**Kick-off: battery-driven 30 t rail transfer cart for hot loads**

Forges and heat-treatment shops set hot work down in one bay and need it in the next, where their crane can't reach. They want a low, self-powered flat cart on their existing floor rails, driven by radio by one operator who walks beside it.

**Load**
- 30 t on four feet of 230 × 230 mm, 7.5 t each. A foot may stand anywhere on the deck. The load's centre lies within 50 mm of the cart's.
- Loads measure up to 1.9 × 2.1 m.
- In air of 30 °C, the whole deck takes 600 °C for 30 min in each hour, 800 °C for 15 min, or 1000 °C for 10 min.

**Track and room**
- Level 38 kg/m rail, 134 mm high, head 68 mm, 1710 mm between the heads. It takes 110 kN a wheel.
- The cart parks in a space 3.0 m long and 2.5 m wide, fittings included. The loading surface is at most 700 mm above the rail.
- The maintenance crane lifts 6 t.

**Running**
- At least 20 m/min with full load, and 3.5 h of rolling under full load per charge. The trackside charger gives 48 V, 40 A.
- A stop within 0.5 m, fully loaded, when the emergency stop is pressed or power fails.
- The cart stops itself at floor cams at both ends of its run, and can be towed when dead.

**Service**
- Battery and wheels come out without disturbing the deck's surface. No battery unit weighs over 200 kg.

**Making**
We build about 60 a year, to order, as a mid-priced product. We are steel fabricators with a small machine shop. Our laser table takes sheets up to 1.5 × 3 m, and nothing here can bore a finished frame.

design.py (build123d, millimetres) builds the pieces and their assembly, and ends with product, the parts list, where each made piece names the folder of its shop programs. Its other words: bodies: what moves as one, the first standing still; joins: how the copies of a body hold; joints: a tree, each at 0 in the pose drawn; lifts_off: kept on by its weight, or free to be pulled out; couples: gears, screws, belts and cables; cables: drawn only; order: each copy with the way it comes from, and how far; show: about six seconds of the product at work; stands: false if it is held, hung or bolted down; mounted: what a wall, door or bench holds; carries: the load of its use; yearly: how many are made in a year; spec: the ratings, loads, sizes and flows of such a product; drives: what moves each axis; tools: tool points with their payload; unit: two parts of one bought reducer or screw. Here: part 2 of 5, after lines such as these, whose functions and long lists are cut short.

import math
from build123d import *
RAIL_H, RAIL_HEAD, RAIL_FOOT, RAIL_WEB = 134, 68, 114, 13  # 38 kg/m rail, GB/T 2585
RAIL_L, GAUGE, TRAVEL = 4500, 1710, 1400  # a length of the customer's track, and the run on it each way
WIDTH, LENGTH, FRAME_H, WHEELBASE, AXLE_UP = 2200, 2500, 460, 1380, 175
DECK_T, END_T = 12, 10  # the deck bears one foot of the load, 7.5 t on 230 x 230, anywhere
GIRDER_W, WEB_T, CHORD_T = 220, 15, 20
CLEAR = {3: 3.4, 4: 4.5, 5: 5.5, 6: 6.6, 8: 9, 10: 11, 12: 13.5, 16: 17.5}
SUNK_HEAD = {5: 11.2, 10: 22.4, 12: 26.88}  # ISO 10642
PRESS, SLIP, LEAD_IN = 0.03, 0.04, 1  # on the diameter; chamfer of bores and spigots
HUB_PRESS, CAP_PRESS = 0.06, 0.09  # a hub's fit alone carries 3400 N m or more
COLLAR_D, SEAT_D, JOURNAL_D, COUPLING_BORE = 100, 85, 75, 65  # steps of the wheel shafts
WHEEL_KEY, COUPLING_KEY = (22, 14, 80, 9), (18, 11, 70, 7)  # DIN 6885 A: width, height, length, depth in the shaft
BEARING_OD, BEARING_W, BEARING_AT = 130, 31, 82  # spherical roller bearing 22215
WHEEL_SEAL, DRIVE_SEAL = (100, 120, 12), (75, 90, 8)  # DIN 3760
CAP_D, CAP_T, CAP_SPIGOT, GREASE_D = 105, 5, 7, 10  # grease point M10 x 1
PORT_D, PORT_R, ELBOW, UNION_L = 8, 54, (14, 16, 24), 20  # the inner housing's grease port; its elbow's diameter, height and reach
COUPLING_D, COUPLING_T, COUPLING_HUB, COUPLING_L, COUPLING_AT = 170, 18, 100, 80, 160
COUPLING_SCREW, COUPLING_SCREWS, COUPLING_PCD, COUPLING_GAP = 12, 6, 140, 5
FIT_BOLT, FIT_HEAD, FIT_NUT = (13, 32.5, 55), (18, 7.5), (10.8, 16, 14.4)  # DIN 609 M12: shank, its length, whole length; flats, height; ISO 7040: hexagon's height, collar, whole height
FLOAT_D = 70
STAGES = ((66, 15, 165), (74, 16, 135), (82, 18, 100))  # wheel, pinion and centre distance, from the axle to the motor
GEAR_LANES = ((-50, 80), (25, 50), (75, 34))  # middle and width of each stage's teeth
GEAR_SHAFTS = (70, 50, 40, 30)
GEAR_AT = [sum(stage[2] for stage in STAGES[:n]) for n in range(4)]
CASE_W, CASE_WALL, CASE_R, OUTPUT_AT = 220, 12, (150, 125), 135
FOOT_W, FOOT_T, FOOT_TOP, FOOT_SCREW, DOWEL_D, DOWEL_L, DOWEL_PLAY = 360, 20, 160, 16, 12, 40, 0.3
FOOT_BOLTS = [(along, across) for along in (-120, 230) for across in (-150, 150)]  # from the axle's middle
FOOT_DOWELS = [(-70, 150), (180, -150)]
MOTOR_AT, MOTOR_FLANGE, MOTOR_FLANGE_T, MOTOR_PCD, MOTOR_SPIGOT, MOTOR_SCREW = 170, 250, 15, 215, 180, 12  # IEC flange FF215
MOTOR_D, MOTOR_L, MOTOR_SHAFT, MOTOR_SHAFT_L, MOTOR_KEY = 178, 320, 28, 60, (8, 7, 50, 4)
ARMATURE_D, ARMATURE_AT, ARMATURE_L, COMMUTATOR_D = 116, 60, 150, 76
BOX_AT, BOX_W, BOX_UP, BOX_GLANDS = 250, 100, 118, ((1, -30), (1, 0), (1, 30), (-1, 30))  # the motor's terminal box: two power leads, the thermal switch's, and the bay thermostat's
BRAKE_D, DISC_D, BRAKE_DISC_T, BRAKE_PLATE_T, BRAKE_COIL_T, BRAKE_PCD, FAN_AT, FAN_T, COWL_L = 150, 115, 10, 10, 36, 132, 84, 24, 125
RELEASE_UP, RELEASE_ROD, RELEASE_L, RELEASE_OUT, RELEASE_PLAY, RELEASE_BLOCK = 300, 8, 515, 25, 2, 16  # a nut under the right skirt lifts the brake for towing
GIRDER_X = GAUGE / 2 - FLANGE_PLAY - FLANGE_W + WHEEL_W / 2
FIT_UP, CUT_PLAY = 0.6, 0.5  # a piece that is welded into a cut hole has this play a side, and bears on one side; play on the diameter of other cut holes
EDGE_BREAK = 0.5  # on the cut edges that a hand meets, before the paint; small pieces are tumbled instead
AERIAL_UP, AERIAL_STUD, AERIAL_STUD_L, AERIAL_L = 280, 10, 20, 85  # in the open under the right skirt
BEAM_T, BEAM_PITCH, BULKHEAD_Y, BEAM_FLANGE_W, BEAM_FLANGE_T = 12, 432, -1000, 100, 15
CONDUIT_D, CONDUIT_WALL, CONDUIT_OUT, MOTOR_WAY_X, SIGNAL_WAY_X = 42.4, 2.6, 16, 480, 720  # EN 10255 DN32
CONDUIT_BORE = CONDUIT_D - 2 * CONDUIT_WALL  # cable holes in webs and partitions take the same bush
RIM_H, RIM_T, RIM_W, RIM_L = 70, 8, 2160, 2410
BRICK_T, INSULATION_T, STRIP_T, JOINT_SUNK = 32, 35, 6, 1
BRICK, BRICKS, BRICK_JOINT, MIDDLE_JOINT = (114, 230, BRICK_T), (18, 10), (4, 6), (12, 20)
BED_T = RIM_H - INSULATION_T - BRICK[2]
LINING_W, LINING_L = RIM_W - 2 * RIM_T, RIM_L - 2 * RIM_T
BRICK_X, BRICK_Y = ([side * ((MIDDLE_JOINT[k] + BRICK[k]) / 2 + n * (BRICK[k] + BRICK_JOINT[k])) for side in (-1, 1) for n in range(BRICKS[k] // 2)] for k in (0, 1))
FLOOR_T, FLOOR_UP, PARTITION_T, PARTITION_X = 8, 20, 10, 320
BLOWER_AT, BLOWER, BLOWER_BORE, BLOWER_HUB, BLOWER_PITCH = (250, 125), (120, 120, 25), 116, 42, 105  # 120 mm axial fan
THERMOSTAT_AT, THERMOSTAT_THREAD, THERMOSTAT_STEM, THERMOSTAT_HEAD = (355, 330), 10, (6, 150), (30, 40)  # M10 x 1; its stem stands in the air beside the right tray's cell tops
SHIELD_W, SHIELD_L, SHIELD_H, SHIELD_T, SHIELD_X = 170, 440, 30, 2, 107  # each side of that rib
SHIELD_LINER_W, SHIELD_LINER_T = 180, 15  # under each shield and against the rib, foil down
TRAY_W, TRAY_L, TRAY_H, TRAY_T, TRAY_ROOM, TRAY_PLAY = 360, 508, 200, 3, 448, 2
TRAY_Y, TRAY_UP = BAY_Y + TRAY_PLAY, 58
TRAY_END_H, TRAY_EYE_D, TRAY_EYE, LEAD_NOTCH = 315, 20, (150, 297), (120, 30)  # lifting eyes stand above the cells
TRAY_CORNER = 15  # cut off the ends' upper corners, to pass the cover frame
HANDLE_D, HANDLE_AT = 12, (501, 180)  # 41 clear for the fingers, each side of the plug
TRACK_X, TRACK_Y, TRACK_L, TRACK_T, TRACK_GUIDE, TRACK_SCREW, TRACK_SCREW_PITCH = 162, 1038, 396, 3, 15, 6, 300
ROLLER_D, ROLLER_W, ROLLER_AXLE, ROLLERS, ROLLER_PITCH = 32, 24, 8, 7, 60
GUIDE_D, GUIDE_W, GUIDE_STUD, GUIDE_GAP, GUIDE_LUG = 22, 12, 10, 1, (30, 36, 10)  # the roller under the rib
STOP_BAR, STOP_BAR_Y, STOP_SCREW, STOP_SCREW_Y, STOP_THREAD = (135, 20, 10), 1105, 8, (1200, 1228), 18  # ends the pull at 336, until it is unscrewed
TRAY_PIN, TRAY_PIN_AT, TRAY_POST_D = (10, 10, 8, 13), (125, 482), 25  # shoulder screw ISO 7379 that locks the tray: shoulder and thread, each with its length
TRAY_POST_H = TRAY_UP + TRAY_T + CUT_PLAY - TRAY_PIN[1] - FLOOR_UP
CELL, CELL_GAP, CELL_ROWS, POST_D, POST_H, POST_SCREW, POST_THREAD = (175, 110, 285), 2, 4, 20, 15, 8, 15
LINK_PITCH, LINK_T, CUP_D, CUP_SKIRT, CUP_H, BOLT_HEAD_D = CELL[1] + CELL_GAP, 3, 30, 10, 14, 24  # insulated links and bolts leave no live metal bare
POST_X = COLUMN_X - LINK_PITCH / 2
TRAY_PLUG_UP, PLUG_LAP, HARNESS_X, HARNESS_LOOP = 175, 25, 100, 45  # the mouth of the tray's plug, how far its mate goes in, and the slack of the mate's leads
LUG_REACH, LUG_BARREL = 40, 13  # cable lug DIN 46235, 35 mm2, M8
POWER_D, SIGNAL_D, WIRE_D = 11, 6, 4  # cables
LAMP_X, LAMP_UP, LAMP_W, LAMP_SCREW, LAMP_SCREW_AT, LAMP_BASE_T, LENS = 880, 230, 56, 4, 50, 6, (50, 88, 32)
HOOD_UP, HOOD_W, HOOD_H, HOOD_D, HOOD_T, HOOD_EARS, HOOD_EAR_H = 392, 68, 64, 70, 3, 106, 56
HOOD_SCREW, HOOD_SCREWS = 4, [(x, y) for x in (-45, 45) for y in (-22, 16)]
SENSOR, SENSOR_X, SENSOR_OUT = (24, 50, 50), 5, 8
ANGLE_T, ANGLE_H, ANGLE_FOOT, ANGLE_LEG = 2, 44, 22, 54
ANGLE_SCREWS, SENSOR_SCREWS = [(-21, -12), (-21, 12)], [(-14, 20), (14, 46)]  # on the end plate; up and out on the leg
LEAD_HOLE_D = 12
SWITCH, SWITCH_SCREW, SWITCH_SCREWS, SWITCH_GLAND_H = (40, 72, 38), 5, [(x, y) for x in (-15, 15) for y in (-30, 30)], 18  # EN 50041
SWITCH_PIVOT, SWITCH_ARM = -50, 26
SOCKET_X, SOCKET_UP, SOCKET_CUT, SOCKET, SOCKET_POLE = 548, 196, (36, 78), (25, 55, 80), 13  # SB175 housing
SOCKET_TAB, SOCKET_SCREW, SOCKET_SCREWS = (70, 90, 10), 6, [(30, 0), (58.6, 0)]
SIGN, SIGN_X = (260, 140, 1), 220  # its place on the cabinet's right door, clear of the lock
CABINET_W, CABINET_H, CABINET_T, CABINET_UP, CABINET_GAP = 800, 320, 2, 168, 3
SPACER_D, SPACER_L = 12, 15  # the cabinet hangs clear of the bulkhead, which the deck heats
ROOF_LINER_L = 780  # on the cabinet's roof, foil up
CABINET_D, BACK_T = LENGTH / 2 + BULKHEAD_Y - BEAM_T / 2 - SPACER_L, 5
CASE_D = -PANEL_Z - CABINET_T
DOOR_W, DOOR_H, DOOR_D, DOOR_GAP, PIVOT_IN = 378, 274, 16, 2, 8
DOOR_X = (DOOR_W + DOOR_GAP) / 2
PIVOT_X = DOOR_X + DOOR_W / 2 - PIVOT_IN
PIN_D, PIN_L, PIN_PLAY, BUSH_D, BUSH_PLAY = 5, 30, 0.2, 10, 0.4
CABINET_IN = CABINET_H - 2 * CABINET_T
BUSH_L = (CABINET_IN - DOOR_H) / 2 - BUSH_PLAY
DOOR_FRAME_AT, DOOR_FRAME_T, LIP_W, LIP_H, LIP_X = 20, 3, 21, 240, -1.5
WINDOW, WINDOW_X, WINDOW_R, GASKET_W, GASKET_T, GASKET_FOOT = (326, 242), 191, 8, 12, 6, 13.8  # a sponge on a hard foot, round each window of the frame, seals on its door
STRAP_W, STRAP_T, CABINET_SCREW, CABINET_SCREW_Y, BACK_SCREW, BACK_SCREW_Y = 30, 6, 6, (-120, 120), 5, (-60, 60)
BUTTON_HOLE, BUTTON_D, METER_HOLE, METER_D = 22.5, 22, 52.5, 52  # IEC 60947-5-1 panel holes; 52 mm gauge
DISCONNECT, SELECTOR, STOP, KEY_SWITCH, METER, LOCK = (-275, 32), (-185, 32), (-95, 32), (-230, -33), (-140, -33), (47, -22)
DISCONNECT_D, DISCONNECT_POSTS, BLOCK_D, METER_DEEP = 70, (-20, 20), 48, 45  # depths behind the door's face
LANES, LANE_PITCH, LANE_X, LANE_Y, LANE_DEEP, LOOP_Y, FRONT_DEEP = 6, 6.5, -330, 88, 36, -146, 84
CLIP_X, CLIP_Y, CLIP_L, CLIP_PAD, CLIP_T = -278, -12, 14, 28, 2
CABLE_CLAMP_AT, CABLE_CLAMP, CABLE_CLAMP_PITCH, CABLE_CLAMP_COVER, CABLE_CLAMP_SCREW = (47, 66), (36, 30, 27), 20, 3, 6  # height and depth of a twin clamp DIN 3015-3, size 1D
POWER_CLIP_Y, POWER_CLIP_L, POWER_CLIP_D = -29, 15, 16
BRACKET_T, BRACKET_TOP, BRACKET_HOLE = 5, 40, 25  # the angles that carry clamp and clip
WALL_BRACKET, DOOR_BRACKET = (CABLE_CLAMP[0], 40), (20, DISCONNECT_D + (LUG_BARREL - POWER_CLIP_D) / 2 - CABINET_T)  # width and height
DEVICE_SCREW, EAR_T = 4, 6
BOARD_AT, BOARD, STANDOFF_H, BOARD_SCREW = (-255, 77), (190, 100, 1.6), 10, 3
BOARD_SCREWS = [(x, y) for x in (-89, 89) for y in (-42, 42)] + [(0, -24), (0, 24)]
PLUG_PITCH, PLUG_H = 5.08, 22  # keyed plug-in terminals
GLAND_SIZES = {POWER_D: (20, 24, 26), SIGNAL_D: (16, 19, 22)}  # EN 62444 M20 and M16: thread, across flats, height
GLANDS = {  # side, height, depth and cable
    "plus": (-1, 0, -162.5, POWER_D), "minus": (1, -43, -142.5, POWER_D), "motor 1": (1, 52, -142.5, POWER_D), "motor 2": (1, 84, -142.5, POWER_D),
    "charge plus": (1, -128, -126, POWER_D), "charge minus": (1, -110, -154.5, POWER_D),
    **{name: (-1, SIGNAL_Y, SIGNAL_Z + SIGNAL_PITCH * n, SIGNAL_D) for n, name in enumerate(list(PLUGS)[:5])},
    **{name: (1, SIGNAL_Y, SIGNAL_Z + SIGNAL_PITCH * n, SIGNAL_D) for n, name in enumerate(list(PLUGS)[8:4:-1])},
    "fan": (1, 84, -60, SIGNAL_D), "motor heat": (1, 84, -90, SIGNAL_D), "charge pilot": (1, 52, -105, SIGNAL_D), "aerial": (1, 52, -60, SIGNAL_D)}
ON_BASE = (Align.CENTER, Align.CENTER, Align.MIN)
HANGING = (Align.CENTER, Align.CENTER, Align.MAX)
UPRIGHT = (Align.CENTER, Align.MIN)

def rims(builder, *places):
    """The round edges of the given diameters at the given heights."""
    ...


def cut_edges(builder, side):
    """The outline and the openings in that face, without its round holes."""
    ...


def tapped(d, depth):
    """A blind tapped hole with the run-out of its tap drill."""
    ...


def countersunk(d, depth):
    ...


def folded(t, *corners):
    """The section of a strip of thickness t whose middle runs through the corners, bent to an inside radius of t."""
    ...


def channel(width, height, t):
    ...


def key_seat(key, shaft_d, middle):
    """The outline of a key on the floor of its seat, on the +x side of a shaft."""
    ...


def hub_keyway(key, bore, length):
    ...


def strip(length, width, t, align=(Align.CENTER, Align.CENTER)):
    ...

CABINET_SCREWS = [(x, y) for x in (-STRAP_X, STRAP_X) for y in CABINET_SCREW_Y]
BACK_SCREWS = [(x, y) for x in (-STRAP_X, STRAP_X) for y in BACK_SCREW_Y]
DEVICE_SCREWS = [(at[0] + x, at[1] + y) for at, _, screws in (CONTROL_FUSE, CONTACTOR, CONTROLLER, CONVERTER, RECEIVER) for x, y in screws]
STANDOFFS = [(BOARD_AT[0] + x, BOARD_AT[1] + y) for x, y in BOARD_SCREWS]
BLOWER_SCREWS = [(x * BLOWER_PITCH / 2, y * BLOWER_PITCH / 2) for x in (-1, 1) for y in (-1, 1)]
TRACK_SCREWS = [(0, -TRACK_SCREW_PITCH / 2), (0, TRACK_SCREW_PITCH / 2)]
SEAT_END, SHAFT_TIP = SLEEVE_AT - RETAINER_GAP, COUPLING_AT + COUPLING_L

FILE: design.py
def make_coupling_hub():
    """The rigid half of a half-gear coupling; z = 0 is its flange's face."""
    with BuildPart() as hub:
        Cylinder(COUPLING_D / 2, COUPLING_T, align=ON_BASE)
        Cylinder(COUPLING_HUB / 2, COUPLING_L, align=ON_BASE)
        Cylinder(COUPLING_BORE / 2, COUPLING_L, align=ON_BASE, mode=Mode.SUBTRACT)
        chamfer(rims(hub, (COUPLING_D, 0), (COUPLING_D, COUPLING_T), (COUPLING_HUB, COUPLING_L), (COUPLING_BORE, 0)), LEAD_IN)
        chamfer(rims(hub, (COUPLING_BORE, COUPLING_L)), LEAD_IN / 2)
        hub_keyway(COUPLING_KEY, COUPLING_BORE, 2 * COUPLING_L)
        with Locations(Rot(180, 0, 0)), PolarLocations(COUPLING_PCD / 2, COUPLING_SCREWS):
            CounterSinkHole(FIT_BOLT[0] / 2, FIT_BOLT[0] / 2 + EDGE_BREAK, COUPLING_T, 90)  # fit bolts centre the geared half and carry the torque
    return hub.part


INNER_JOINT, OUTER_JOINT = OUTPUT_AT + COUPLING_L, GIRDER_X - SHAFT_TIP
FLOAT_END = (OUTER_JOINT - INNER_JOINT) / 2 - COUPLING_GAP


def make_floating_shaft():
    with BuildPart() as shaft:
        Cylinder((COUPLING_BORE + HUB_PRESS) / 2, 2 * FLOAT_END)
        Cylinder(FLOAT_D / 2, 2 * (FLOAT_END - COUPLING_L))
        chamfer(rims(shaft, (COUPLING_BORE, -FLOAT_END), (COUPLING_BORE, FLOAT_END)), LEAD_IN)
        for side in (-1, 1):
            extrude(key_seat(COUPLING_KEY, COUPLING_BORE, side * (FLOAT_END - COUPLING_L / 2)), amount=COUPLING_KEY[1], mode=Mode.SUBTRACT)
    return shaft.part


# ======== Battery trays
def make_tray():
    with BuildPart() as tray:
        extrude(Plane.XZ * channel(TRAY_W, TRAY_H, TRAY_T), amount=TRAY_L, dir=(0, 1, 0))
        with Locations((*TRAY_PIN_AT, TRAY_T)):
            Hole((TRAY_PIN[0] + CUT_PLAY) / 2)
    return tray.part


def tray_end_outline():
    with BuildSketch() as outline:
        Rectangle(TRAY_W - 2 * TRAY_T, TRAY_END_H, align=UPRIGHT)
        chamfer(outline.vertices().group_by(Axis.Y)[-1], TRAY_CORNER)
        chamfer(outline.vertices().group_by(Axis.Y)[0], 2 * TRAY_T)
        with Locations([(side * TRAY_EYE[0], TRAY_EYE[1]) for side in (-1, 1)]):
            Circle(TRAY_EYE_D / 2, mode=Mode.SUBTRACT)
    return outline.sketch


def make_tray_back():
    with BuildPart() as back:
        extrude(tray_end_outline(), amount=TRAY_T)
    return back.part


def make_tray_end():
    with BuildPart() as end:
        extrude(tray_end_outline(), amount=TRAY_T)
        with BuildSketch():
            with Locations((0, TRAY_END_H)):
                RectangleRounded(LEAD_NOTCH[0], 2 * LEAD_NOTCH[1], 2 * TRAY_T)
            with Locations([(0, TRAY_PLUG_UP - TRAY_T + END_T + x) for x, _ in SOCKET_SCREWS]):
                Circle(SOCKET_SCREW / 2 + 1)  # clears the tips of the plug's screws
        extrude(amount=TRAY_T, mode=Mode.SUBTRACT)
    return end.part


def make_tray_handle():
    with BuildPart() as bar:
        Cylinder(HANDLE_D / 2, TRAY_W - 2 * TRAY_T)
    return bar.part


def make_guide_lug():
    """The origin lies on the roller's axis."""
    with BuildPart() as lug:
        with BuildSketch():
            with Locations((0, GUIDE_D / 2 - GUIDE_GAP)):
                Rectangle(*GUIDE_LUG[:2], align=(Align.CENTER, Align.MAX))
            Circle(GUIDE_STUD / 2, mode=Mode.SUBTRACT)
        extrude(amount=GUIDE_LUG[2])
    return lug.part


def make_stop_bar():
    with BuildPart() as bar:
        with BuildSketch():
            Rectangle(*STOP_BAR[:2], align=(Align.MIN, Align.CENTER))
            with Locations([(y - STOP_BAR_Y, 0) for y in STOP_SCREW_Y]):
                Circle(CLEAR[STOP_SCREW] / 2, mode=Mode.SUBTRACT)
        extrude(amount=STOP_BAR[2])
    return bar.part


def make_tray_post():
    with BuildPart() as post:
        Cylinder(TRAY_POST_D / 2, TRAY_POST_H, align=ON_BASE)
        with Locations((0, 0, TRAY_POST_H)):
            tapped(TRAY_PIN[2], STOP_THREAD)
    return post.part


# ======== Cabinet and hoods: x to the right, y up, z toward whoever faces them
def make_cabinet_case():
    with BuildPart() as case:
        extrude(Plane((0, CABINET_H / 2, -CABINET_T), x_dir=(-1, 0, 0), z_dir=(0, 0, 1)) * channel(CABINET_W, CABINET_H, CABINET_T), amount=CASE_D, dir=(0, 0, -1))
        for side, y, z, cable_d in GLANDS.values():
            with Locations(Plane((side * CABINET_W / 2, y, z), z_dir=(side, 0, 0))):
                Hole((GLAND_SIZES[cable_d][0] + CUT_PLAY) / 2, CABINET_T)
        with Locations([Plane((x, CABINET_H / 2, -PIVOT_IN), z_dir=(0, 1, 0)) for x in (-PIVOT_X, PIVOT_X)]):
            Hole((PIN_D + CUT_PLAY) / 2, CABINET_T)
    return case.part


def make_cabinet_floor():
    with BuildPart() as floor:
        with BuildSketch():
            Rectangle(CABINET_W - 2 * CABINET_T, CASE_D, align=UPRIGHT)
            with Locations((-PIVOT_X, PIVOT_IN - CABINET_T), (PIVOT_X, PIVOT_IN - CABINET_T)):
                Circle((PIN_D + CUT_PLAY) / 2, mode=Mode.SUBTRACT)
        extrude(amount=CABINET_T)
    return floor.part


def make_cabinet_front():
    with BuildPart() as front:
        with BuildSketch() as outline:
            Rectangle(CABINET_W, CABINET_H)
            fillet(outline.vertices().group_by(Axis.Y)[-1], 2 * CABINET_T)
            Rectangle(2 * DOOR_W + 3 * DOOR_GAP, DOOR_H + 2 * DOOR_GAP, mode=Mode.SUBTRACT)
        extrude(amount=CABINET_T)
        chamfer(cut_edges(front, 1), EDGE_BREAK)
    return front.part


def make_door_frame():
    with BuildPart() as frame:
        with BuildSketch() as outline:
            Rectangle(CABINET_W - 2 * CABINET_T, CABINET_IN)
            fillet(outline.vertices(), CABINET_T)
            with Locations((-WINDOW_X, 0), (WINDOW_X, 0)):
                RectangleRounded(*WINDOW, WINDOW_R, mode=Mode.SUBTRACT)
        extrude(amount=DOOR_FRAME_T)
    return frame.part


def make_cabinet_strap():
    with BuildPart() as strap:
        with BuildSketch() as outline:
            Rectangle(STRAP_W, CABINET_IN)
            chamfer(outline.vertices(), 2 * CABINET_T)
            with Locations([(0, y) for y in CABINET_SCREW_Y]):
                Circle(CABINET_SCREW / 2, mode=Mode.SUBTRACT)
            with Locations([(0, y) for y in BACK_SCREW_Y]):
                Circle(BACK_SCREW / 2, mode=Mode.SUBTRACT)
        extrude(amount=STRAP_T)
    return strap.part


def make_hinge_bush():
    with BuildPart() as bush:
        Cylinder(BUSH_D / 2, BUSH_L, align=ON_BASE)
        chamfer(rims(bush, (BUSH_D, BUSH_L)), LEAD_IN / 2)
        with Locations((0, 0, BUSH_L)):
            Hole((PIN_D - PRESS) / 2)
    return bush.part


def make_back_panel():
    """Bare aluminium: it spreads the controller's heat, and reflects the bulkhead's."""
    with BuildPart() as panel:
        with BuildSketch():
            RectangleRounded(CABINET_W, CABINET_H, 2 * CABINET_T)
            for places, d in ((CABINET_SCREWS, CLEAR[CABINET_SCREW]), (DEVICE_SCREWS, DEVICE_SCREW), (STANDOFFS, BOARD_SCREW)):
                with Locations(places):
                    Circle(d / 2, mode=Mode.SUBTRACT)
        extrude(amount=BACK_T)
        with Locations(Rot(180, 0, 0)), Locations(BACK_SCREWS):
            countersunk(BACK_SCREW, BACK_T)
    return panel.part


DOOR_HOLES = {-1: [(at, BUTTON_HOLE) for at in (DISCONNECT, SELECTOR, STOP, KEY_SWITCH)] + [(METER, METER_HOLE)], 1: [(LOCK, BUTTON_HOLE)]}


def door(side):
    """The origin is the middle of the door's face; the pins run in the flanges above and below."""
    with BuildPart() as leaf:
        extrude(Plane((0, 0, 0), x_dir=(0, 1, 0), z_dir=(-1, 0, 0)) * channel(DOOR_H, DOOR_D, CABINET_T), amount=DOOR_W / 2, both=True)
        for (x, y), d in DOOR_HOLES[side]:
            with Locations((x - side * DOOR_X, y)):
                Hole(d / 2, CABINET_T)
        with Locations(Plane((side * (PIVOT_X - DOOR_X), DOOR_H / 2, -PIVOT_IN), z_dir=(0, 1, 0))):
            Hole((PIN_D + PIN_PLAY) / 2, DOOR_H)
        with BuildSketch(Plane.XZ), GridLocations(DOOR_W, 0, 2, 1):
            RegularPolygon(EDGE_BREAK, 4)  # breaks the face's two upright edges
        extrude(amount=DOOR_H / 2, both=True, mode=Mode.SUBTRACT)
    return leaf.part


def make_left_door():
    return door(-1)


def make_right_door():
    return door(1)


def make_door_lip():
    return strip(LIP_W, LIP_H, CABINET_T)  # the right door shuts on it, so that one lock holds both


def cable_bracket(width, height):
    """An angle that is welded on by the end of its leg. The origin is the mouth of the tapped hole in its top; the leg hangs at -x."""
    leg = BRACKET_T / 2 - BRACKET_HOLE
    with BuildPart() as bracket:
        extrude(Plane.XZ * folded(BRACKET_T, (leg, -height), (leg, -BRACKET_T / 2), (BRACKET_TOP - BRACKET_HOLE, -BRACKET_T / 2)), amount=width / 2, both=True)
        Hole(CABLE_CLAMP_SCREW / 2, BRACKET_T)
    return bracket.part


def make_wall_bracket():
    return cable_bracket(*WALL_BRACKET)


def make_door_bracket():
    return cable_bracket(*DOOR_BRACKET)


def make_sensor_hood():
    wall, bend = (HOOD_W - HOOD_T) / 2, 2 * HOOD_T
    with BuildPart() as hood:
        extrude(Plane((0, HOOD_H / 2, bend), x_dir=(-1, 0, 0), z_dir=(0, 0, 1)) * channel(HOOD_W, HOOD_H, HOOD_T), amount=HOOD_D - bend, dir=(0, 0, 1))
        with Locations((0, (HOOD_H - HOOD_T) / 2)):
            Box(HOOD_W - 2 * bend - 2 * HOOD_T, HOOD_T, bend, align=ON_BASE)
        for side in (-1, 1):
            ear = folded(HOOD_T, (side * wall, 2 * bend), (side * wall, HOOD_T / 2), (side * HOOD_EARS / 2, HOOD_T / 2))
            extrude(Plane.XZ.offset(HOOD_H / 2) * ear, amount=HOOD_EAR_H, dir=(0, 1, 0))
        with Locations((0, 0, HOOD_T)), Locations(HOOD_SCREWS):
            Hole(CLEAR[HOOD_SCREW] / 2, HOOD_T)
    return hood.part

ANGLE_X = SENSOR_X - SENSOR[0] / 2


def make_sensor_angle():
    with BuildPart() as angle:
        extrude(Plane.XZ * folded(ANGLE_T, (ANGLE_X - ANGLE_FOOT, ANGLE_T / 2), (ANGLE_X - ANGLE_T / 2, ANGLE_T / 2), (ANGLE_X - ANGLE_T / 2, ANGLE_LEG)), amount=ANGLE_H / 2, both=True)
        with Locations((0, 0, ANGLE_T)), Locations(ANGLE_SCREWS):
            Hole(CLEAR[HOOD_SCREW] / 2, ANGLE_T)
        with Locations([Plane((ANGLE_X, y, z), z_dir=(1, 0, 0)) for y, z in SENSOR_SCREWS]):
            Hole(CLEAR[HOOD_SCREW] / 2, ANGLE_T)
    return angle.part


def make_interlock_board():
    with BuildPart() as board:
        with BuildSketch():
            Rectangle(*BOARD[:2])
            with Locations(BOARD_SCREWS):
                Circle((BOARD_SCREW + 0.2) / 2, mode=Mode.SUBTRACT)
        extrude(amount=BOARD[2])
    return board.part


# ======== Bought: track and lining
def make_rail():
    head, foot, web = RAIL_HEAD / 2, RAIL_FOOT / 2, RAIL_WEB / 2
    half = [(foot, 0), (foot, 9), (web, 26), (web, RAIL_H - 41), (head, RAIL_H - 31), (head, RAIL_H)]  # the head is crowned
    with BuildPart() as rail:
        with BuildSketch(Plane.XZ) as section:
            Polygon(*half, *((-x, y) for x, y in reversed(half)), align=None)
            fillet([v for v in section.vertices() if abs(v.X) < RAIL_WEB or v.Y > RAIL_H - 1], 8)
        extrude(amount=RAIL_L / 2, both=True)
    return rail.part


def make_brick():
    return strip(*BRICK)


def make_insulation():
    return strip(LINING_W, LINING_L, INSULATION_T)  # laid in two layers, with their joints staggered


def make_shield_liner():
    return strip(SHIELD_LINER_W, SHIELD_L, SHIELD_LINER_T)


def make_roof_liner():
    return strip(ROOF_LINER_L, SHIELD_LINER_W, SHIELD_LINER_T)


def make_side_strip():
    return strip(STRIP_T, LINING_L - 2 * STRIP_T, RIM_H - INSULATION_T - JOINT_SUNK)


def make_end_strip():
    return strip(LINING_W, STRIP_T, RIM_H - INSULATION_T - JOINT_SUNK)


def make_mortar():
    with BuildPart() as mortar:
        Box(LINING_W - 2 * STRIP_T, LINING_L - 2 * STRIP_T, RIM_H - INSULATION_T - JOINT_SUNK, align=ON_BASE)
        with Locations([(x, y, BED_T) for x in BRICK_X for y in BRICK_Y]):
            Box(*BRICK, align=ON_BASE, mode=Mode.SUBTRACT)
    return mortar.part


# ======== Bought: screws, keys, bearings and seals
def hexagon(flats, height, z=0):
    with BuildPart() as prism:
        with BuildSketch(Plane.XY.offset(z)):
            RegularPolygon(flats / 2, 6, major_radius=False)
        extrude(amount=height)
    return prism.part


def make_screw(standard, d, length):
    """The origin is the middle of the face that bears on the work, or of a countersunk head's top."""
    socket = {4: 3, 5: 4, 6: 5, 8: 6, 10: 8, 12: 10}.get(d)
    with BuildPart() as screw:
        Cylinder(d / 2, length, align=HANGING)
        if standard == "ISO4762":
            Cylinder({4: 7, 5: 8.5, 6: 10, 8: 13, 12: 18}[d] / 2, d, align=ON_BASE)
            add(hexagon(socket, d / 2, d / 2), mode=Mode.SUBTRACT)
        elif standard == "ISO10642":
            Cone(d / 2, SUNK_HEAD[d] / 2, (SUNK_HEAD[d] - d) / 2, align=HANGING)
            add(hexagon(0.75 * socket, 0.4 * d, -0.4 * d), mode=Mode.SUBTRACT)
        elif standard == "ISO4017":
            add(hexagon({8: 13, 16: 24}[d], {8: 5.3, 16: 10}[d]))
        elif standard == "ISO7380":
            Cylinder(0.875 * d, 0.55 * d, align=ON_BASE)
            fillet(screw.edges().group_by(Axis.Z)[-1], 0.45 * d)
            add(hexagon(0.8 * socket, 0.35 * d, 0.2 * d), mode=Mode.SUBTRACT)
        else:
            Cylinder({3: 5.6, 4: 8}[d] / 2, 0.78 * d, align=ON_BASE)
            fillet(screw.edges().group_by(Axis.Z)[-1], 0.4 * d)
            with Locations((0, 0, 0.78 * d)), PolarLocations(0, 2, angular_range=180):
                Box(d, 0.2 * d, d, mode=Mode.SUBTRACT)
    return screw.part


def make_coupling_screw():
    """A hexagon fit bolt; the origin is the middle of the face that bears on the work."""
    with BuildPart() as bolt:
        Cylinder(FIT_BOLT[0] / 2, FIT_BOLT[1] - LEAD_IN, align=HANGING)
        with Locations((0, 0, -FIT_BOLT[1])):
            Cone(COUPLING_SCREW / 2, FIT_BOLT[0] / 2, LEAD_IN, align=ON_BASE)
        Cylinder(COUPLING_SCREW / 2, FIT_BOLT[2], align=HANGING)
        add(hexagon(*FIT_HEAD))
    return bolt.part


def make_coupling_nut():
    with BuildPart() as nut:
        add(hexagon(FIT_HEAD[0], FIT_NUT[0]))
        Cylinder(FIT_NUT[1] / 2, FIT_NUT[2], align=ON_BASE)
        Hole(COUPLING_SCREW / 2)
    return nut.part


def make_dowel(d, length):
    with BuildPart() as pin:
        Cylinder(d / 2, length, align=ON_BASE)
        chamfer(pin.edges().filter_by(GeomType.CIRCLE), d / 12)
    return pin.part


def make_spring_pin(d, length, wall):
    with BuildPart() as pin:
        Cylinder(d / 2, length, align=HANGING)
        chamfer(pin.edges().filter_by(GeomType.CIRCLE), wall / 2)
        Hole(d / 2 - wall)
        Box(d, wall / 2, length, align=(Align.MIN, Align.CENTER, Align.MAX), mode=Mode.SUBTRACT)  # the slot lies in the line of the load
    return pin.part


def make_shoulder_screw(d, length, thread_d, thread_l):
    """z = 0 is the end of the shoulder."""
    with BuildPart() as screw:
        Cylinder(thread_d / 2, thread_l, align=HANGING)
        Cylinder(d / 2, length, align=ON_BASE)
        with Locations((0, 0, length)):
            Cylinder(0.8 * d, 0.7 * d, align=ON_BASE)
        add(hexagon(d / 2, 0.4 * d, length + 0.3 * d), mode=Mode.SUBTRACT)
    return screw.part


def make_release_rod():
    with BuildPart() as rod:
        Cylinder(RELEASE_ROD / 2, RELEASE_L, align=HANGING)
    return rod.part


WASHER = (8.4, 16, 1.6)  # ISO 7089, M8


def make_release_washer():
    with BuildPart() as washer:
        Cylinder(WASHER[1] / 2, WASHER[2], align=ON_BASE)
        Hole(WASHER[0] / 2)
    return washer.part


def make_release_nut():
    with BuildPart() as nut:
        add(hexagon(13, 6.8))
        Cylinder(6, 9.2, align=ON_BASE)
        Hole(RELEASE_ROD / 2)
    return nut.part


def make_key(key, shaft_d):
    with BuildPart() as piece:
        extrude(key_seat(key, shaft_d, 0), amount=key[1])
    return piece.part


RACEWAY_D, RACE_D = 117, 88  # bearing 22215: the outer ring's spherical raceway, and the inner ring


def make_bearing_outer_ring():
    with BuildPart() as ring:
        Cylinder(BEARING_OD / 2, BEARING_W, align=ON_BASE)
        with Locations((0, 0, BEARING_W / 2)):
            Sphere(RACEWAY_D / 2 + 2 * SLIP, mode=Mode.SUBTRACT)
        chamfer(rims(ring, (BEARING_OD, 0), (BEARING_OD, BEARING_W)), 1.5)
    return ring.part


def make_bearing_inner_ring():
    """With its two rows of rollers, drawn as the rings that they sweep."""
    with BuildPart() as ring:
        with Locations((0, 0, 0.28 * BEARING_W), (0, 0, 0.72 * BEARING_W)):
            Cylinder(BEARING_OD / 2, 0.36 * BEARING_W)
        with Locations((0, 0, BEARING_W / 2)):
            Sphere(RACEWAY_D / 2, mode=Mode.INTERSECT)
        Cylinder(RACE_D / 2, BEARING_W, align=ON_BASE)
        Cylinder(JOURNAL_D / 2, BEARING_W, align=ON_BASE, mode=Mode.SUBTRACT)
        chamfer(rims(ring, (JOURNAL_D, 0), (JOURNAL_D, BEARING_W)), 1.5)
    return ring.part


def make_shaft_seal(d, od, width):
    """The air side lies on z = 0."""
    room = (od - d) / 2
    section = [(0.93, 0), (1, 0.1), (1, 0.9), (0.93, 1), (0.72, 1), (0.72, 0.28), (0.36, 0.28), (0.36, 0.95), (0.25, 0.95), (0, 0.72), (0.22, 0.28), (0.24, 0)]
    with BuildPart() as seal:
        with BuildSketch(Plane.XZ):
            Polygon(*((d / 2 + a * room, b * width) for a, b in section), align=None)
        revolve(axis=Axis.Z)
    return seal.part


def make_end_cap():
    """The closed side lies on z = 0."""
    with BuildPart() as cap:
        Cylinder(DRIVE_SEAL[1] / 2, DRIVE_SEAL[2], align=ON_BASE)
        with Locations((0, 0, DRIVE_SEAL[2])):
            Hole(DRIVE_SEAL[1] / 2 - 2, DRIVE_SEAL[2] - 2)
    return cap.part


def make_grease_elbow():
    """The pipe leaves toward +x."""
    with BuildPart() as elbow:
        Cylinder(PORT_D / 2, PORT_D, align=HANGING)
        Cylinder(ELBOW[0] / 2, ELBOW[1], align=ON_BASE)
        add(hexagon(5, 3, ELBOW[1] - 3), mode=Mode.SUBTRACT)
        with Locations(Plane((0, 0, ELBOW[1] / 2), z_dir=(1, 0, 0))):
            Cylinder(SIGNAL_D - 1, ELBOW[2], align=ON_BASE)
    return elbow.part


def make_grease_union():
    with BuildPart() as union:
        Cylinder(GREASE_D / 2, 6, align=HANGING)
        add(hexagon(14, UNION_L / 2))
        add(hexagon(12, UNION_L))
        Hole(2)
    return union.part


def make_grease_nipple():
    with BuildPart() as nipple:
        Cylinder(GREASE_D / 2, 7, align=HANGING)
        add(hexagon(11, 3))
        with Locations((0, 0, 3)):
            Cone(1, 4, 2.5, align=HANGING, mode=Mode.SUBTRACT)
    return nipple.part


# ======== Bought: the drive. The axis is z; on the reducer's case x points to the motor and y up.
def make_geared_half():
    """Sleeve and crowned hub of a half-gear coupling; z = 0 is its flange's face."""
    length = COUPLING_GAP + COUPLING_L  # the hub tilts in the sleeve on its teeth, and both are drawn as one
    with BuildPart() as half:
        Cylinder(COUPLING_D / 2, COUPLING_T, align=ON_BASE)
        Cylinder(58, 0.7 * length, align=ON_BASE)
        chamfer(half.edges().group_by(Axis.Z)[-1], 5)
        Cylinder(46, length, align=ON_BASE)
        Cylinder(COUPLING_BORE / 2, length, align=ON_BASE, mode=Mode.SUBTRACT)
        hub_keyway(COUPLING_KEY, COUPLING_BORE, 2 * length)
        with Locations((0, 0, COUPLING_T)), PolarLocations(COUPLING_PCD / 2, COUPLING_SCREWS):
            Hole(FIT_BOLT[0] / 2)
    return half.part


def case_outline(inset):
    big, small, length = CASE_R[0] - inset, CASE_R[1] - inset, GEAR_AT[3]
    with BuildSketch() as outline:
        Circle(big)
        with Locations((length, 0)):
            Circle(small)
        Polygon((0, -big), (length, -small), (length, small), (0, big), align=None)
    return outline.sketch


def make_reducer_case():
    motor = GEAR_AT[3]
    with BuildPart() as case:
        extrude(case_outline(0), amount=CASE_W / 2, both=True)
        with Locations((motor / 2 - 30, FOOT_TOP - FOOT_T / 2)):
            Box(motor + 220, FOOT_T, FOOT_W)
        with Locations((motor / 2, FOOT_TOP - FOOT_T)):
            Box(motor + 60, 60, CASE_W, align=(Align.CENTER, Align.MAX, Align.CENTER))
        with Locations((motor / 2 - 12, 0)):
            Box(motor + sum(CASE_R) + 30, 2 * CASE_WALL, CASE_W + 16)  # the flanges where the case is split
        for at, d in zip(GEAR_AT, GEAR_SHAFTS):
            with Locations((at, 0)):
                Cylinder(d, CASE_W + 36)  # bearing bosses with their covers
        with Locations((motor, 0, CASE_W / 2)):
            Cone(70, MOTOR_SPIGOT / 2 + 6, MOTOR_AT - CASE_W / 2 - FOOT_T, align=ON_BASE)
        with Locations((motor, 0, MOTOR_AT)):
            Cylinder(MOTOR_FLANGE / 2, FOOT_T, align=HANGING)
            CounterBoreHole(30, MOTOR_SPIGOT / 2, 5, MOTOR_AT - CASE_W / 2 + CASE_WALL)
            with PolarLocations(MOTOR_PCD / 2, 4, 45):
                Hole(MOTOR_SCREW / 2, FOOT_T)
        extrude(case_outline(CASE_WALL), amount=CASE_W / 2 - CASE_WALL, both=True, mode=Mode.SUBTRACT)
        for at, d in zip(GEAR_AT, GEAR_SHAFTS):
            with Locations((at, 0)):
                Cylinder(d / 2 + SLIP, CASE_W + (20.4 if at else 40), mode=Mode.SUBTRACT)
        for places, d in ((FOOT_BOLTS, CLEAR[FOOT_SCREW]), (FOOT_DOWELS, DOWEL_D + DOWEL_PLAY)):
            with Locations([Plane((along, FOOT_TOP, across), z_dir=(0, 1, 0)) for along, across in places]):
                Hole(d / 2, FOOT_T)
    return case.part


def make_gear_shaft(n):
    """Shaft n of the reducer, from the output, with its wheel and pinion at their pitch circles."""
    with BuildPart() as shaft:
        Cylinder(GEAR_SHAFTS[n] / 2, CASE_W + 20 if n else 2 * OUTPUT_AT)
        for stage, gear in ((n, 0), (n - 1, 1)):
            if 0 <= stage < len(STAGES):
                with Locations((0, 0, GEAR_LANES[stage][0])):
                    Cylinder(STAGES[stage][2] * STAGES[stage][gear] / sum(STAGES[stage][:2]) - 0.3, GEAR_LANES[stage][1])
        if n == 0:
            Cylinder(GEAR_SHAFTS[0] / 2 + 8, CASE_W - 2 * CASE_WALL - 0.4)
            Cylinder((COUPLING_BORE + HUB_PRESS) / 2, 2 * INNER_JOINT)
            for side in (-1, 1):
                extrude(key_seat(COUPLING_KEY, COUPLING_BORE, side * (INNER_JOINT - COUPLING_L / 2)), amount=COUPLING_KEY[1], mode=Mode.SUBTRACT)
        if n == len(STAGES):
            with Locations((0, 0, CASE_W / 2 - CASE_WALL - 0.2)):
                Cylinder(GEAR_SHAFTS[n] + 4, 5, align=HANGING)
            with Locations((0, 0, MOTOR_AT - 6)):
                Cylinder(24, MOTOR_SHAFT_L + 4, align=HANGING)
                Hole((MOTOR_SHAFT + SLIP) / 2, MOTOR_SHAFT_L - 3)
                hub_keyway(MOTOR_KEY, MOTOR_SHAFT, 2 * (MOTOR_SHAFT_L - 4))
    return shaft.part


def make_motor_stator():
    """z = 0 is the flange's face; the terminal box lies toward +x."""
    with BuildPart() as stator:
        Cylinder(MOTOR_FLANGE / 2, MOTOR_FLANGE_T, align=ON_BASE)
        Cylinder(MOTOR_SPIGOT / 2 - SLIP, 4, align=HANGING)
        Cylinder(MOTOR_D / 2, MOTOR_L, align=ON_BASE)
        with Locations((BOX_UP - 10, 0, BOX_AT)):
            Box(64, BOX_W, BOX_W)
        with Locations([Plane((BOX_UP, side * BOX_W / 2, BOX_AT + z), z_dir=(0, side, 0)) for side, z in BOX_GLANDS]):
            Cylinder(12, 20, align=ON_BASE)
        with Locations((0, 0, 25)):
            Cylinder(MOTOR_D / 2 - 12, MOTOR_L - 50, align=ON_BASE, mode=Mode.SUBTRACT)
        with Locations((0, 0, ARMATURE_AT)), PolarLocations(MOTOR_D / 2 - 22, 4, 45):
            Box(24, 62, ARMATURE_L, align=ON_BASE)  # permanent magnets
        with Locations((0, 0, ARMATURE_AT)):
            Cylinder(ARMATURE_D / 2 + 1, ARMATURE_L, align=ON_BASE, mode=Mode.SUBTRACT)
        with Locations((0, 0, BOX_AT + 15)), PolarLocations(COMMUTATOR_D / 2 + 0.2, 4):
            Box(42, 14, 30, align=(Align.MIN, Align.CENTER, Align.CENTER))  # brushes in their holders
        with Locations((0, 0, MOTOR_L)):
            Hole(15 + SLIP)
        with Locations((0, 0, MOTOR_FLANGE_T)), PolarLocations(MOTOR_PCD / 2, 4, 45):
            Hole(CLEAR[MOTOR_SCREW] / 2, MOTOR_FLANGE_T)
    return stator.part


BRAKE_END = BRAKE_DISC_T + BRAKE_PLATE_T + BRAKE_COIL_T
LEVER_AT, BRAKE_LEAD_AT, BRAKE_LEAD_ANGLE = BRAKE_END - BRAKE_COIL_T / 2, BRAKE_END - 6, 45


def make_motor_rotor():
    with BuildPart() as rotor:
        Cylinder(15, MOTOR_L + FAN_AT + FAN_T, align=ON_BASE)
        Cylinder(MOTOR_SHAFT / 2, MOTOR_SHAFT_L, align=HANGING)
        with Locations((0, 0, 25.2)):
            Cylinder(20, MOTOR_L - 50.4, align=ON_BASE)
        with Locations((0, 0, ARMATURE_AT)):
            Cylinder(ARMATURE_D / 2, ARMATURE_L, align=ON_BASE)
            with PolarLocations(ARMATURE_D / 2, 12):
                Box(12, 5, ARMATURE_L, align=ON_BASE, mode=Mode.SUBTRACT)
        with Locations((0, 0, ARMATURE_AT + ARMATURE_L / 2)):
            Cylinder(ARMATURE_D / 2 - 8, ARMATURE_L + 50)  # the winding's heads
        with Locations((0, 0, BOX_AT + 15)):
            Cylinder(COMMUTATOR_D / 2, 44)
        extrude(key_seat(MOTOR_KEY, MOTOR_SHAFT, -MOTOR_SHAFT_L / 2), amount=MOTOR_KEY[1], mode=Mode.SUBTRACT)
    return rotor.part


def make_brake_disc():
    with BuildPart() as disc:
        with Locations((0, 0, 0.1)):
            Cylinder(DISC_D / 2, BRAKE_DISC_T - 0.2, align=ON_BASE)
            Cylinder(24, BRAKE_DISC_T + 8, align=ON_BASE)  # toothed hub
        Cylinder(15, 3 * BRAKE_END, mode=Mode.SUBTRACT)
    return disc.part


def make_brake_plate():
    with BuildPart() as plate:
        with BuildSketch():
            Circle(BRAKE_D / 2)
            Circle(28, mode=Mode.SUBTRACT)
            with PolarLocations(BRAKE_PCD / 2, 3, 60):
                Circle(5.1, mode=Mode.SUBTRACT)
        extrude(amount=BRAKE_PLATE_T)
    return plate.part


def make_brake_coil():
    with BuildPart() as coil:
        with Locations((0, 0, BRAKE_END)):
            Cylinder(BRAKE_D / 2, BRAKE_COIL_T, align=HANGING)
            Hole(22)
        with PolarLocations(BRAKE_PCD / 2, 3, 60):
            Cylinder(5, BRAKE_END + 6, align=ON_BASE)  # screws and spacer sleeves
    return coil.part


def make_release_lever():
    """The brake's hand release: a yoke on the coil, with a tapped swivel block at its tip."""
    reach = RELEASE_UP - AXLE_UP
    with BuildPart() as lever:
        with BuildSketch():
            Circle(BRAKE_D / 2 + 6)
            with Locations((reach, 0)):
                Rectangle(reach, 10, align=(Align.MAX, Align.CENTER))
            Circle(BRAKE_D / 2, mode=Mode.SUBTRACT)
            with Locations((-10, 0)):
                Rectangle(BRAKE_D, 2 * BRAKE_D, align=(Align.MAX, Align.CENTER), mode=Mode.SUBTRACT)
        extrude(amount=5, both=True)
        with Locations((reach, 0)):
            Box(RELEASE_BLOCK, RELEASE_BLOCK, RELEASE_BLOCK)
            Hole(RELEASE_ROD / 2)
    return lever.part


def make_motor_fan():
    with BuildPart() as fan:
        Cylinder(BRAKE_D / 2, 3, align=ON_BASE)
        Cylinder(24, FAN_T - 2, align=ON_BASE)
        with PolarLocations(20, 9):
            Box(BRAKE_D / 2 - 22, 3, FAN_T - 2, align=(Align.MIN, Align.CENTER, Align.MIN))
        Cylinder(15, 2 * FAN_T, mode=Mode.SUBTRACT)
    return fan.part


def make_fan_cowl():
    with BuildPart() as cowl:
        Cylinder(MOTOR_D / 2, COWL_L, align=ON_BASE)
        Cylinder(MOTOR_D / 2 - 2, COWL_L - 2, align=ON_BASE, mode=Mode.SUBTRACT)
        with Locations((0, 0, COWL_L)), PolarLocations(54, 18):
            Box(44, 8, 6, mode=Mode.SUBTRACT)
        with Locations((0, 0, 8), (0, 0, 20)), PolarLocations(MOTOR_D / 2, 8, 22.5):
            Box(20, 36, 8, mode=Mode.SUBTRACT)
        with Locations((MOTOR_D / 2, 0, LEVER_AT + 4)):
            Box(20, 11, 22, mode=Mode.SUBTRACT)  # the release lever's slot
        with Locations(Rot(0, 0, BRAKE_LEAD_ANGLE) * Plane((MOTOR_D / 2, 0, BRAKE_LEAD_AT), z_dir=(1, 0, 0)).location):
            Hole(SIGNAL_D / 2 + 1, 6)
    return cowl.part


# ======== Bought: electrics
def posts(places, z):
    """Terminal posts with tapped holes, standing on z."""
    with Locations([(x, y, z) for x, y in places]):
        Cylinder(POST_D / 2, POST_H, align=ON_BASE)
    with Locations([(x, y, z + POST_H) for x, y in places]):
        Hole(POST_SCREW / 2, POST_THREAD)


CELL_POSTS = [(-POST_X, 0), (POST_X, 0)]


def make_cell():
    with BuildPart() as cell:
        Box(*CELL, align=ON_BASE)
        fillet(cell.edges().filter_by(Axis.Z), 5)
        chamfer(cell.edges().group_by(Axis.Z)[0], 3)
        with Locations((0, 30, CELL[2])):
            Cylinder(14, 10, align=ON_BASE)  # vent
        posts(CELL_POSTS, CELL[2])
    return cell.part


def post_cups(places):
    """The insulated ends of a lead: each covers its post, and takes the head of its bolt."""
    with Locations([(x, y, -CUP_SKIRT) for x, y in places]):
        Cylinder(CUP_D / 2, CUP_SKIRT + CUP_H, align=ON_BASE)
        Cylinder(POST_D / 2 + 0.2, CUP_SKIRT, align=ON_BASE, mode=Mode.SUBTRACT)
    with Locations([(x, y, CUP_H) for x, y in places]):
        CounterBoreHole(4.2, BOLT_HEAD_D / 2 + 0.2, CUP_H - LINK_T)


def make_cell_link():
    with BuildPart() as link:
        with Locations(Plane((0, 0, LUG_BARREL / 2), z_dir=(1, 0, 0))):
            Cylinder(LUG_BARREL / 2, LINK_PITCH)
        post_cups([(-LINK_PITCH / 2, 0), (LINK_PITCH / 2, 0)])
    return link.part


def make_battery_lug():
    with BuildPart() as lug:
        with Locations(Plane((0, 0, LUG_BARREL / 2), z_dir=(1, 0, 0))):
            Cylinder(LUG_BARREL / 2, LUG_REACH, align=ON_BASE)
        post_cups([(0, 0)])
    return lug.part


def make_cell_bolt():
    with BuildPart() as bolt:
        Cylinder(POST_SCREW / 2, 2 * POST_SCREW, align=HANGING)
        Cylinder(BOLT_HEAD_D / 2, CUP_H - LINK_T, align=ON_BASE)
        add(hexagon(19, 8, CUP_H - LINK_T))
    return bolt.part


ROLLER_UP = TRAY_UP - FLOOR_UP - ROLLER_D / 2
ROLLERS_Y = [(n - (ROLLERS - 1) / 2) * ROLLER_PITCH for n in range(ROLLERS)]


def make_roller_track():
    """The origin lies under the middle roller; the cheek at +x stands higher, and guides the tray's side."""
    inner, outer = ROLLER_W / 2 + 1, (TRAY_W + TRAY_PLAY) / 2 - TRACK_X
    with BuildPart() as track:
        with Locations((-inner, 0)):
            Box(inner + outer, TRACK_L, TRACK_T, align=(Align.MIN, Align.CENTER, Align.MIN))
            Box(TRACK_T, TRACK_L, ROLLER_UP + ROLLER_AXLE, align=(Align.MAX, Align.CENTER, Align.MIN))
        with Locations((outer, 0)):
            Box(TRACK_T, TRACK_L, TRAY_UP - FLOOR_UP + TRACK_GUIDE, align=(Align.MIN, Align.CENTER, Align.MIN))
        with Locations([Plane((-inner, y, ROLLER_UP), z_dir=(1, 0, 0)) for y in ROLLERS_Y]):
            Cylinder(ROLLER_AXLE / 2, inner + outer, align=ON_BASE)
        with Locations((0, 0, TRACK_T)), Locations(TRACK_SCREWS):
            Hole(CLEAR[TRACK_SCREW] / 2)
    return track.part


def make_track_roller():
    with BuildPart() as roller:
        Cylinder(ROLLER_D / 2, ROLLER_W)
        chamfer(roller.edges().filter_by(GeomType.CIRCLE), LEAD_IN)
        Hole(ROLLER_AXLE / 2 + SLIP)
    return roller.part


def make_guide_roller():
    """z = 0 is the shoulder of its stud."""
    with BuildPart() as roller:
        Cylinder(GUIDE_STUD / 2, GUIDE_LUG[2], align=HANGING)
        Cylinder(GUIDE_D / 2 - 3, GUIDE_GAP, align=ON_BASE)
        with Locations((0, 0, GUIDE_GAP)):
            Cylinder(GUIDE_D / 2, GUIDE_W, align=ON_BASE)
        add(hexagon(5, 4, GUIDE_GAP + GUIDE_W - 4), mode=Mode.SUBTRACT)
    return roller.part


def make_blower_frame():
    """z = 0 is the outlet's face."""
    with BuildPart() as frame:
        with BuildSketch():
            RectangleRounded(*BLOWER[:2], 6)
            Circle(BLOWER_BORE / 2, mode=Mode.SUBTRACT)
            with Locations(BLOWER_SCREWS):
                Circle(CLEAR[DEVICE_SCREW] / 2, mode=Mode.SUBTRACT)
        extrude(amount=BLOWER[2])
        Cylinder(BLOWER_HUB / 2, 3, align=ON_BASE)
        with PolarLocations(0, 2, angular_range=180):
            Box(BLOWER_BORE + 1, 4, 3, align=ON_BASE)  # the struts that carry the motor
    return frame.part


def make_blower_rotor():
    middle = BLOWER[2] / 2 + 1.5
    with BuildPart() as rotor:
        with Locations((0, 0, middle)):
            Cylinder(BLOWER_HUB / 2, BLOWER[2] - 3.6)
            with PolarLocations(BLOWER_HUB / 2 - 3, 7):
                Box((BLOWER_BORE - BLOWER_HUB) / 2, 22, 1.5, rotation=(50, 0, 0), align=(Align.MIN, Align.CENTER, Align.CENTER))
    return rotor.part


def make_bay_thermostat():
    """z = 0 is the seat of its hexagon; the switch is in the stem's tip, and the lead leaves the head's end."""
    with BuildPart() as thermostat:
        add(hexagon(THERMOSTAT_HEAD[0], 10))
        Cylinder(THERMOSTAT_HEAD[0] / 2 - 1, THERMOSTAT_HEAD[1], align=ON_BASE)
        fillet(thermostat.edges().group_by(Axis.Z)[-1], 4)
        Cylinder(THERMOSTAT_THREAD / 2, BEAM_T, align=HANGING)
        Cylinder(THERMOSTAT_STEM[0] / 2, THERMOSTAT_STEM[1], align=HANGING)
    return thermostat.part


def make_aerial():
    with BuildPart() as aerial:
        Cone(6, 4, AERIAL_L, align=ON_BASE)
        fillet(aerial.edges().group_by(Axis.Z)[-1], 3)
        add(hexagon(17, 8))
        Cylinder(AERIAL_STUD / 2, AERIAL_STUD_L, align=HANGING)
    return aerial.part


def make_gasket_ring(height):
    with BuildPart() as ring:
        with BuildSketch():
            RectangleRounded(WINDOW[0] + 2 * GASKET_W, WINDOW[1] + 2 * GASKET_W, WINDOW_R + GASKET_W)
            RectangleRounded(*WINDOW, WINDOW_R, mode=Mode.SUBTRACT)
        extrude(amount=height)
    return ring.part


def make_cable_lug():
    with BuildPart() as lug:
        with BuildSketch():
            with Locations((6, 0)):
                SlotOverall(30, 17)
            Circle(4.2, mode=Mode.SUBTRACT)
        extrude(amount=LINK_T)
        with Locations(Plane((LUG_REACH, 0, LUG_BARREL / 2), z_dir=(1, 0, 0))):
            Cylinder(LUG_BARREL / 2, LUG_REACH - 16, align=HANGING)
    return lug.part


def make_device(device, power=(), plugs=(), fins=0):
    """An electric unit: a case with screw ears, power posts and plug-in terminals."""
    _, size, screws = device
    with BuildPart() as unit:
        Box(*size, align=ON_BASE)
        fillet(unit.edges().filter_by(Axis.Z), 3)
        if fins:
            with Locations((0, 0.2 * -size[1], size[2])), GridLocations(12, 0, fins, 1):
                Box(6, 0.4 * size[1], 12, mode=Mode.SUBTRACT)
        with Locations(screws):
            Box(18, 18, EAR_T, align=ON_BASE)
            Cylinder(CLEAR[DEVICE_SCREW] / 2, EAR_T, align=ON_BASE, mode=Mode.SUBTRACT)
        if power:
            posts(power, size[2])
        if plugs:
            with Locations([(x, y, size[2]) for x, y in plugs]):
                Box(26, 12, 8, align=ON_BASE)
    return unit.part


def make_plug(poles):
    with BuildPart() as plug:
        Box(poles * PLUG_PITCH + 2, 8.6, 10, align=ON_BASE)
        with Locations((0, 0, PLUG_H)):
            Box(poles * PLUG_PITCH, 12, PLUG_H - 10, align=HANGING)
        with Locations((0, 4, PLUG_H)), GridLocations(PLUG_PITCH, 0, poles, 1):
            Box(3, 2, 6, mode=Mode.SUBTRACT)
    return plug.part


def make_standoff():
    with BuildPart() as standoff:
        add(hexagon(5.5, STANDOFF_H))
        Cylinder(BOARD_SCREW / 2, BACK_T - 0.5, align=HANGING)
        with Locations((0, 0, STANDOFF_H)):
            Hole(BOARD_SCREW / 2, 7)
    return standoff.part


def make_cabinet_spacer():
    with BuildPart() as spacer:
        with BuildSketch():
            Circle(SPACER_D / 2)
            Circle(CLEAR[CABINET_SCREW] / 2, mode=Mode.SUBTRACT)
        extrude(amount=SPACER_L)
    return spacer.part


def make_gland(cable_d):
    thread, flats, height = GLAND_SIZES[cable_d]
    with BuildPart() as gland:
        Cylinder(flats / 2 - 1, height, align=ON_BASE)
        fillet(gland.edges().group_by(Axis.Z)[-1], 4)
        add(hexagon(flats, 5))
        add(hexagon(flats, 8, height - 13))
        Cylinder(thread / 2, 9, align=HANGING)
        with Locations((0, 0, height)):
            Hole(cable_d / 2 + 0.1)
    return gland.part


def make_panel_nut(thread, flats):
    with BuildPart() as nut:
        add(hexagon(flats, 5, -5))
        Hole(thread / 2)
    return nut.part


def make_grommet():
    with BuildPart() as grommet:
        Cylinder(LEAD_HOLE_D / 2, END_T, align=HANGING)
        Cylinder(LEAD_HOLE_D / 2 + 1.5, 1.5, align=ON_BASE)
        with Locations((0, 0, -END_T)):
            Cone(LEAD_HOLE_D / 2 - 1, LEAD_HOLE_D / 2 + 1, 3, align=HANGING)  # the lip that is pushed through
        Hole(SIGNAL_D / 2 + 0.5)
    return grommet.part


def make_lead_clip():
    """z = 0 is its adhesive face; the leads pass along y, under a sprung keeper."""
    slot, reach = LANES * LANE_PITCH, LANE_DEEP - CABINET_T
    with BuildPart() as clip:
        with BuildSketch():
            RectangleRounded(slot + 2 * CLIP_T, CLIP_PAD, CLIP_T)
        extrude(amount=CLIP_T)
        with BuildSketch(Plane.XZ):
            with GridLocations(slot / 2, 0, 2, 1):
                Rectangle(CLIP_T, reach, align=UPRIGHT)
            with Locations((0, reach)):
                SlotOverall(slot + 2 * CLIP_T, SIGNAL_D + 2 * CLIP_T)
                SlotOverall(slot, SIGNAL_D, mode=Mode.SUBTRACT)
        extrude(amount=CLIP_L / 2, both=True)
    return clip.part

def make_cable_clamp():
    """z = 0 is its base; the cables pass along x. Its two halves and their cover plate are drawn as one, shut on the cables"""
    width, length, height = CABLE_CLAMP
    with BuildPart() as clamp:
        with BuildSketch(Plane.YZ):
            Rectangle(width, height + CABLE_CLAMP_COVER, align=UPRIGHT)
            with Locations((0, height / 2)), GridLocations(CABLE_CLAMP_PITCH, 0, 2, 1):
                Circle(POWER_D / 2, mode=Mode.SUBTRACT)
        extrude(amount=length / 2, both=True)
        Hole(CLEAR[CABLE_CLAMP_SCREW] / 2)
    return clamp.part


def make_cable_clip():
    """z = 0 is the underside of its strap; the cables pass along x, in line with the disconnect's posts."""
    eyes = [(y, POWER_CLIP_D / 2) for y in DISCONNECT_POSTS]
    with BuildPart() as clip:
        with BuildSketch(Plane.YZ):
            Rectangle(DISCONNECT_POSTS[1] - DISCONNECT_POSTS[0], CLIP_T, align=UPRIGHT)
            with Locations(eyes):
                Circle(POWER_CLIP_D / 2)
                Circle(POWER_D / 2, mode=Mode.SUBTRACT)
        extrude(amount=POWER_CLIP_L / 2, both=True)
        Hole(CLEAR[CABLE_CLAMP_SCREW] / 2)
    return clip.part


def make_conduit_bush():
    with BuildPart() as bush:
        Cylinder(CONDUIT_D / 2, 3, align=ON_BASE)
        Cylinder(CONDUIT_BORE / 2, WEB_T, align=HANGING)
        with Locations((0, 0, 3)):
            Hole(CONDUIT_BORE / 2 - 1.5)
        fillet(bush.edges().group_by(Axis.Z)[-1], 1.5)
    return bush.part


def make_sign():
    with BuildPart() as plate:
        with BuildSketch():
            RectangleRounded(*SIGN[:2], 5)
        extrude(amount=SIGN[2])
    return plate.part


def make_lamp_base():
    round_at, tip = (LENS[1] - LENS[0]) / 2, 8
    with BuildPart() as base:
        with BuildSketch():
            SlotCenterToCenter(2 * round_at, LAMP_W, rotation=90)
            with Locations((0, -LAMP_SCREW_AT), (0, LAMP_SCREW_AT)):
                Circle(tip)
            half = [(0.77 * tip, -LAMP_SCREW_AT - 0.63 * tip), (0.385 * LAMP_W, -round_at - 0.315 * LAMP_W), (0.385 * LAMP_W, round_at + 0.315 * LAMP_W), (0.77 * tip, LAMP_SCREW_AT + 0.63 * tip)]
            Polygon(*half, *((-x, y) for x, y in reversed(half)), align=None)
            with Locations((0, -LAMP_SCREW_AT), (0, LAMP_SCREW_AT)):
                Circle(CLEAR[LAMP_SCREW] / 2, mode=Mode.SUBTRACT)
            Circle(LEAD_HOLE_D / 2 + 3, mode=Mode.SUBTRACT)  # the lead's entry, over the grommet
        extrude(amount=LAMP_BASE_T)
    return base.part


def make_lamp_lens():
    with BuildPart() as lens:
        with BuildSketch():
            SlotOverall(LENS[1], LENS[0], rotation=90)
        extrude(amount=LENS[2])
        chamfer(lens.edges().group_by(Axis.Z)[-1], 11)
        fillet(lens.edges().group_by(Axis.Z)[-1], 8)
    return lens.part


def make_sensor():
    with BuildPart() as sensor:
        with Locations((0, 0, SENSOR_OUT)):
            Box(*SENSOR, align=ON_BASE)
        fillet(sensor.edges().filter_by(Axis.X), 3)
        with Locations([Plane((-SENSOR[0] / 2, y, z), z_dir=(-1, 0, 0)) for y, z in SENSOR_SCREWS]):
            Hole(HOOD_SCREW / 2, 10)
    return sensor.part


def make_sensor_eye():
    with BuildPart() as eye:
        Cylinder(8, 2, align=ON_BASE)
        fillet(eye.edges().group_by(Axis.Z)[-1], 1.5)
    return eye.part


def make_limit_switch():
    """z = 0 is the face on the bracket; the gland is above, the head below."""
    with BuildPart() as switch:
        Box(*SWITCH[:2], SWITCH[2] - 4, align=ON_BASE)
        fillet(switch.edges().filter_by(Axis.Z), 4)
        Box(SWITCH[0] - 8, 42, SWITCH[2], align=ON_BASE)  # terminal cover
        with Locations((0, SWITCH_PIVOT, SWITCH[2] / 2)):
            Box(28, 2 * (-SWITCH_PIVOT - SWITCH[1] / 2), 30)
        with Locations((0, SWITCH_PIVOT, SWITCH[2] / 2)):
            Cylinder(8, SWITCH[2] / 2 + 2, align=ON_BASE)
        with Locations(Plane((0, SWITCH[1] / 2, SWITCH[2] / 2), z_dir=(0, 1, 0))):
            Cylinder(11, 8, align=ON_BASE)
            Cone(10, 6, SWITCH_GLAND_H, align=ON_BASE)
        with Locations((0, 0, SWITCH[2] - 4)), Locations(SWITCH_SCREWS):
            Hole(CLEAR[SWITCH_SCREW] / 2)
    return switch.part


def make_switch_lever():
    with BuildPart() as lever:
        with BuildSketch():
            with Locations((0, -SWITCH_ARM / 2)):
                SlotCenterToCenter(SWITCH_ARM, 10, rotation=90)
            Circle(8)
        extrude(amount=6)
        with Locations((0, -SWITCH_ARM, 6)):
            Cylinder(8.75, 7, align=ON_BASE)  # roller
    return lever.part


POCKET = (SOCKET[0] - 8, 19, 30)  # of an SB175 housing


def make_socket(pilots=()):
    """z = 0 is its mouth."""
    with BuildPart() as socket:
        Box(*SOCKET, align=HANGING)
        fillet(socket.edges().filter_by(Axis.Z), 3)
        with Locations((0, -SOCKET_POLE), (0, SOCKET_POLE)):
            Box(*POCKET, align=HANGING, mode=Mode.SUBTRACT)
        with Locations((-4, -SOCKET_POLE, -6), (-4, SOCKET_POLE, -6)):
            Box(4, 12, 24, align=HANGING)  # contacts
        for x in pilots:
            with Locations((x, 0)):
                Hole(1.5, POCKET[2] / 2)
        with Locations([Plane((SOCKET[0] / 2, y, -END_T - x), z_dir=(1, 0, 0)) for x, y in SOCKET_SCREWS]):
            Hole(CLEAR[SOCKET_SCREW] / 2)
    return socket.part


def make_harness_plug():
    """z = 0 is the mouth of the tray's plug."""
    with BuildPart() as plug:
        Box(*SOCKET[:2], SOCKET[2] - PLUG_LAP, align=ON_BASE)
        fillet(plug.edges().filter_by(Axis.Z), 3)
        with Locations((0, -SOCKET_POLE), (0, SOCKET_POLE)):
            Box(*POCKET[:2], PLUG_LAP, align=HANGING)
        with Locations((-4, -SOCKET_POLE), (-4, SOCKET_POLE)):
            Box(4, 12, PLUG_LAP, align=HANGING, mode=Mode.SUBTRACT)
    return plug.part
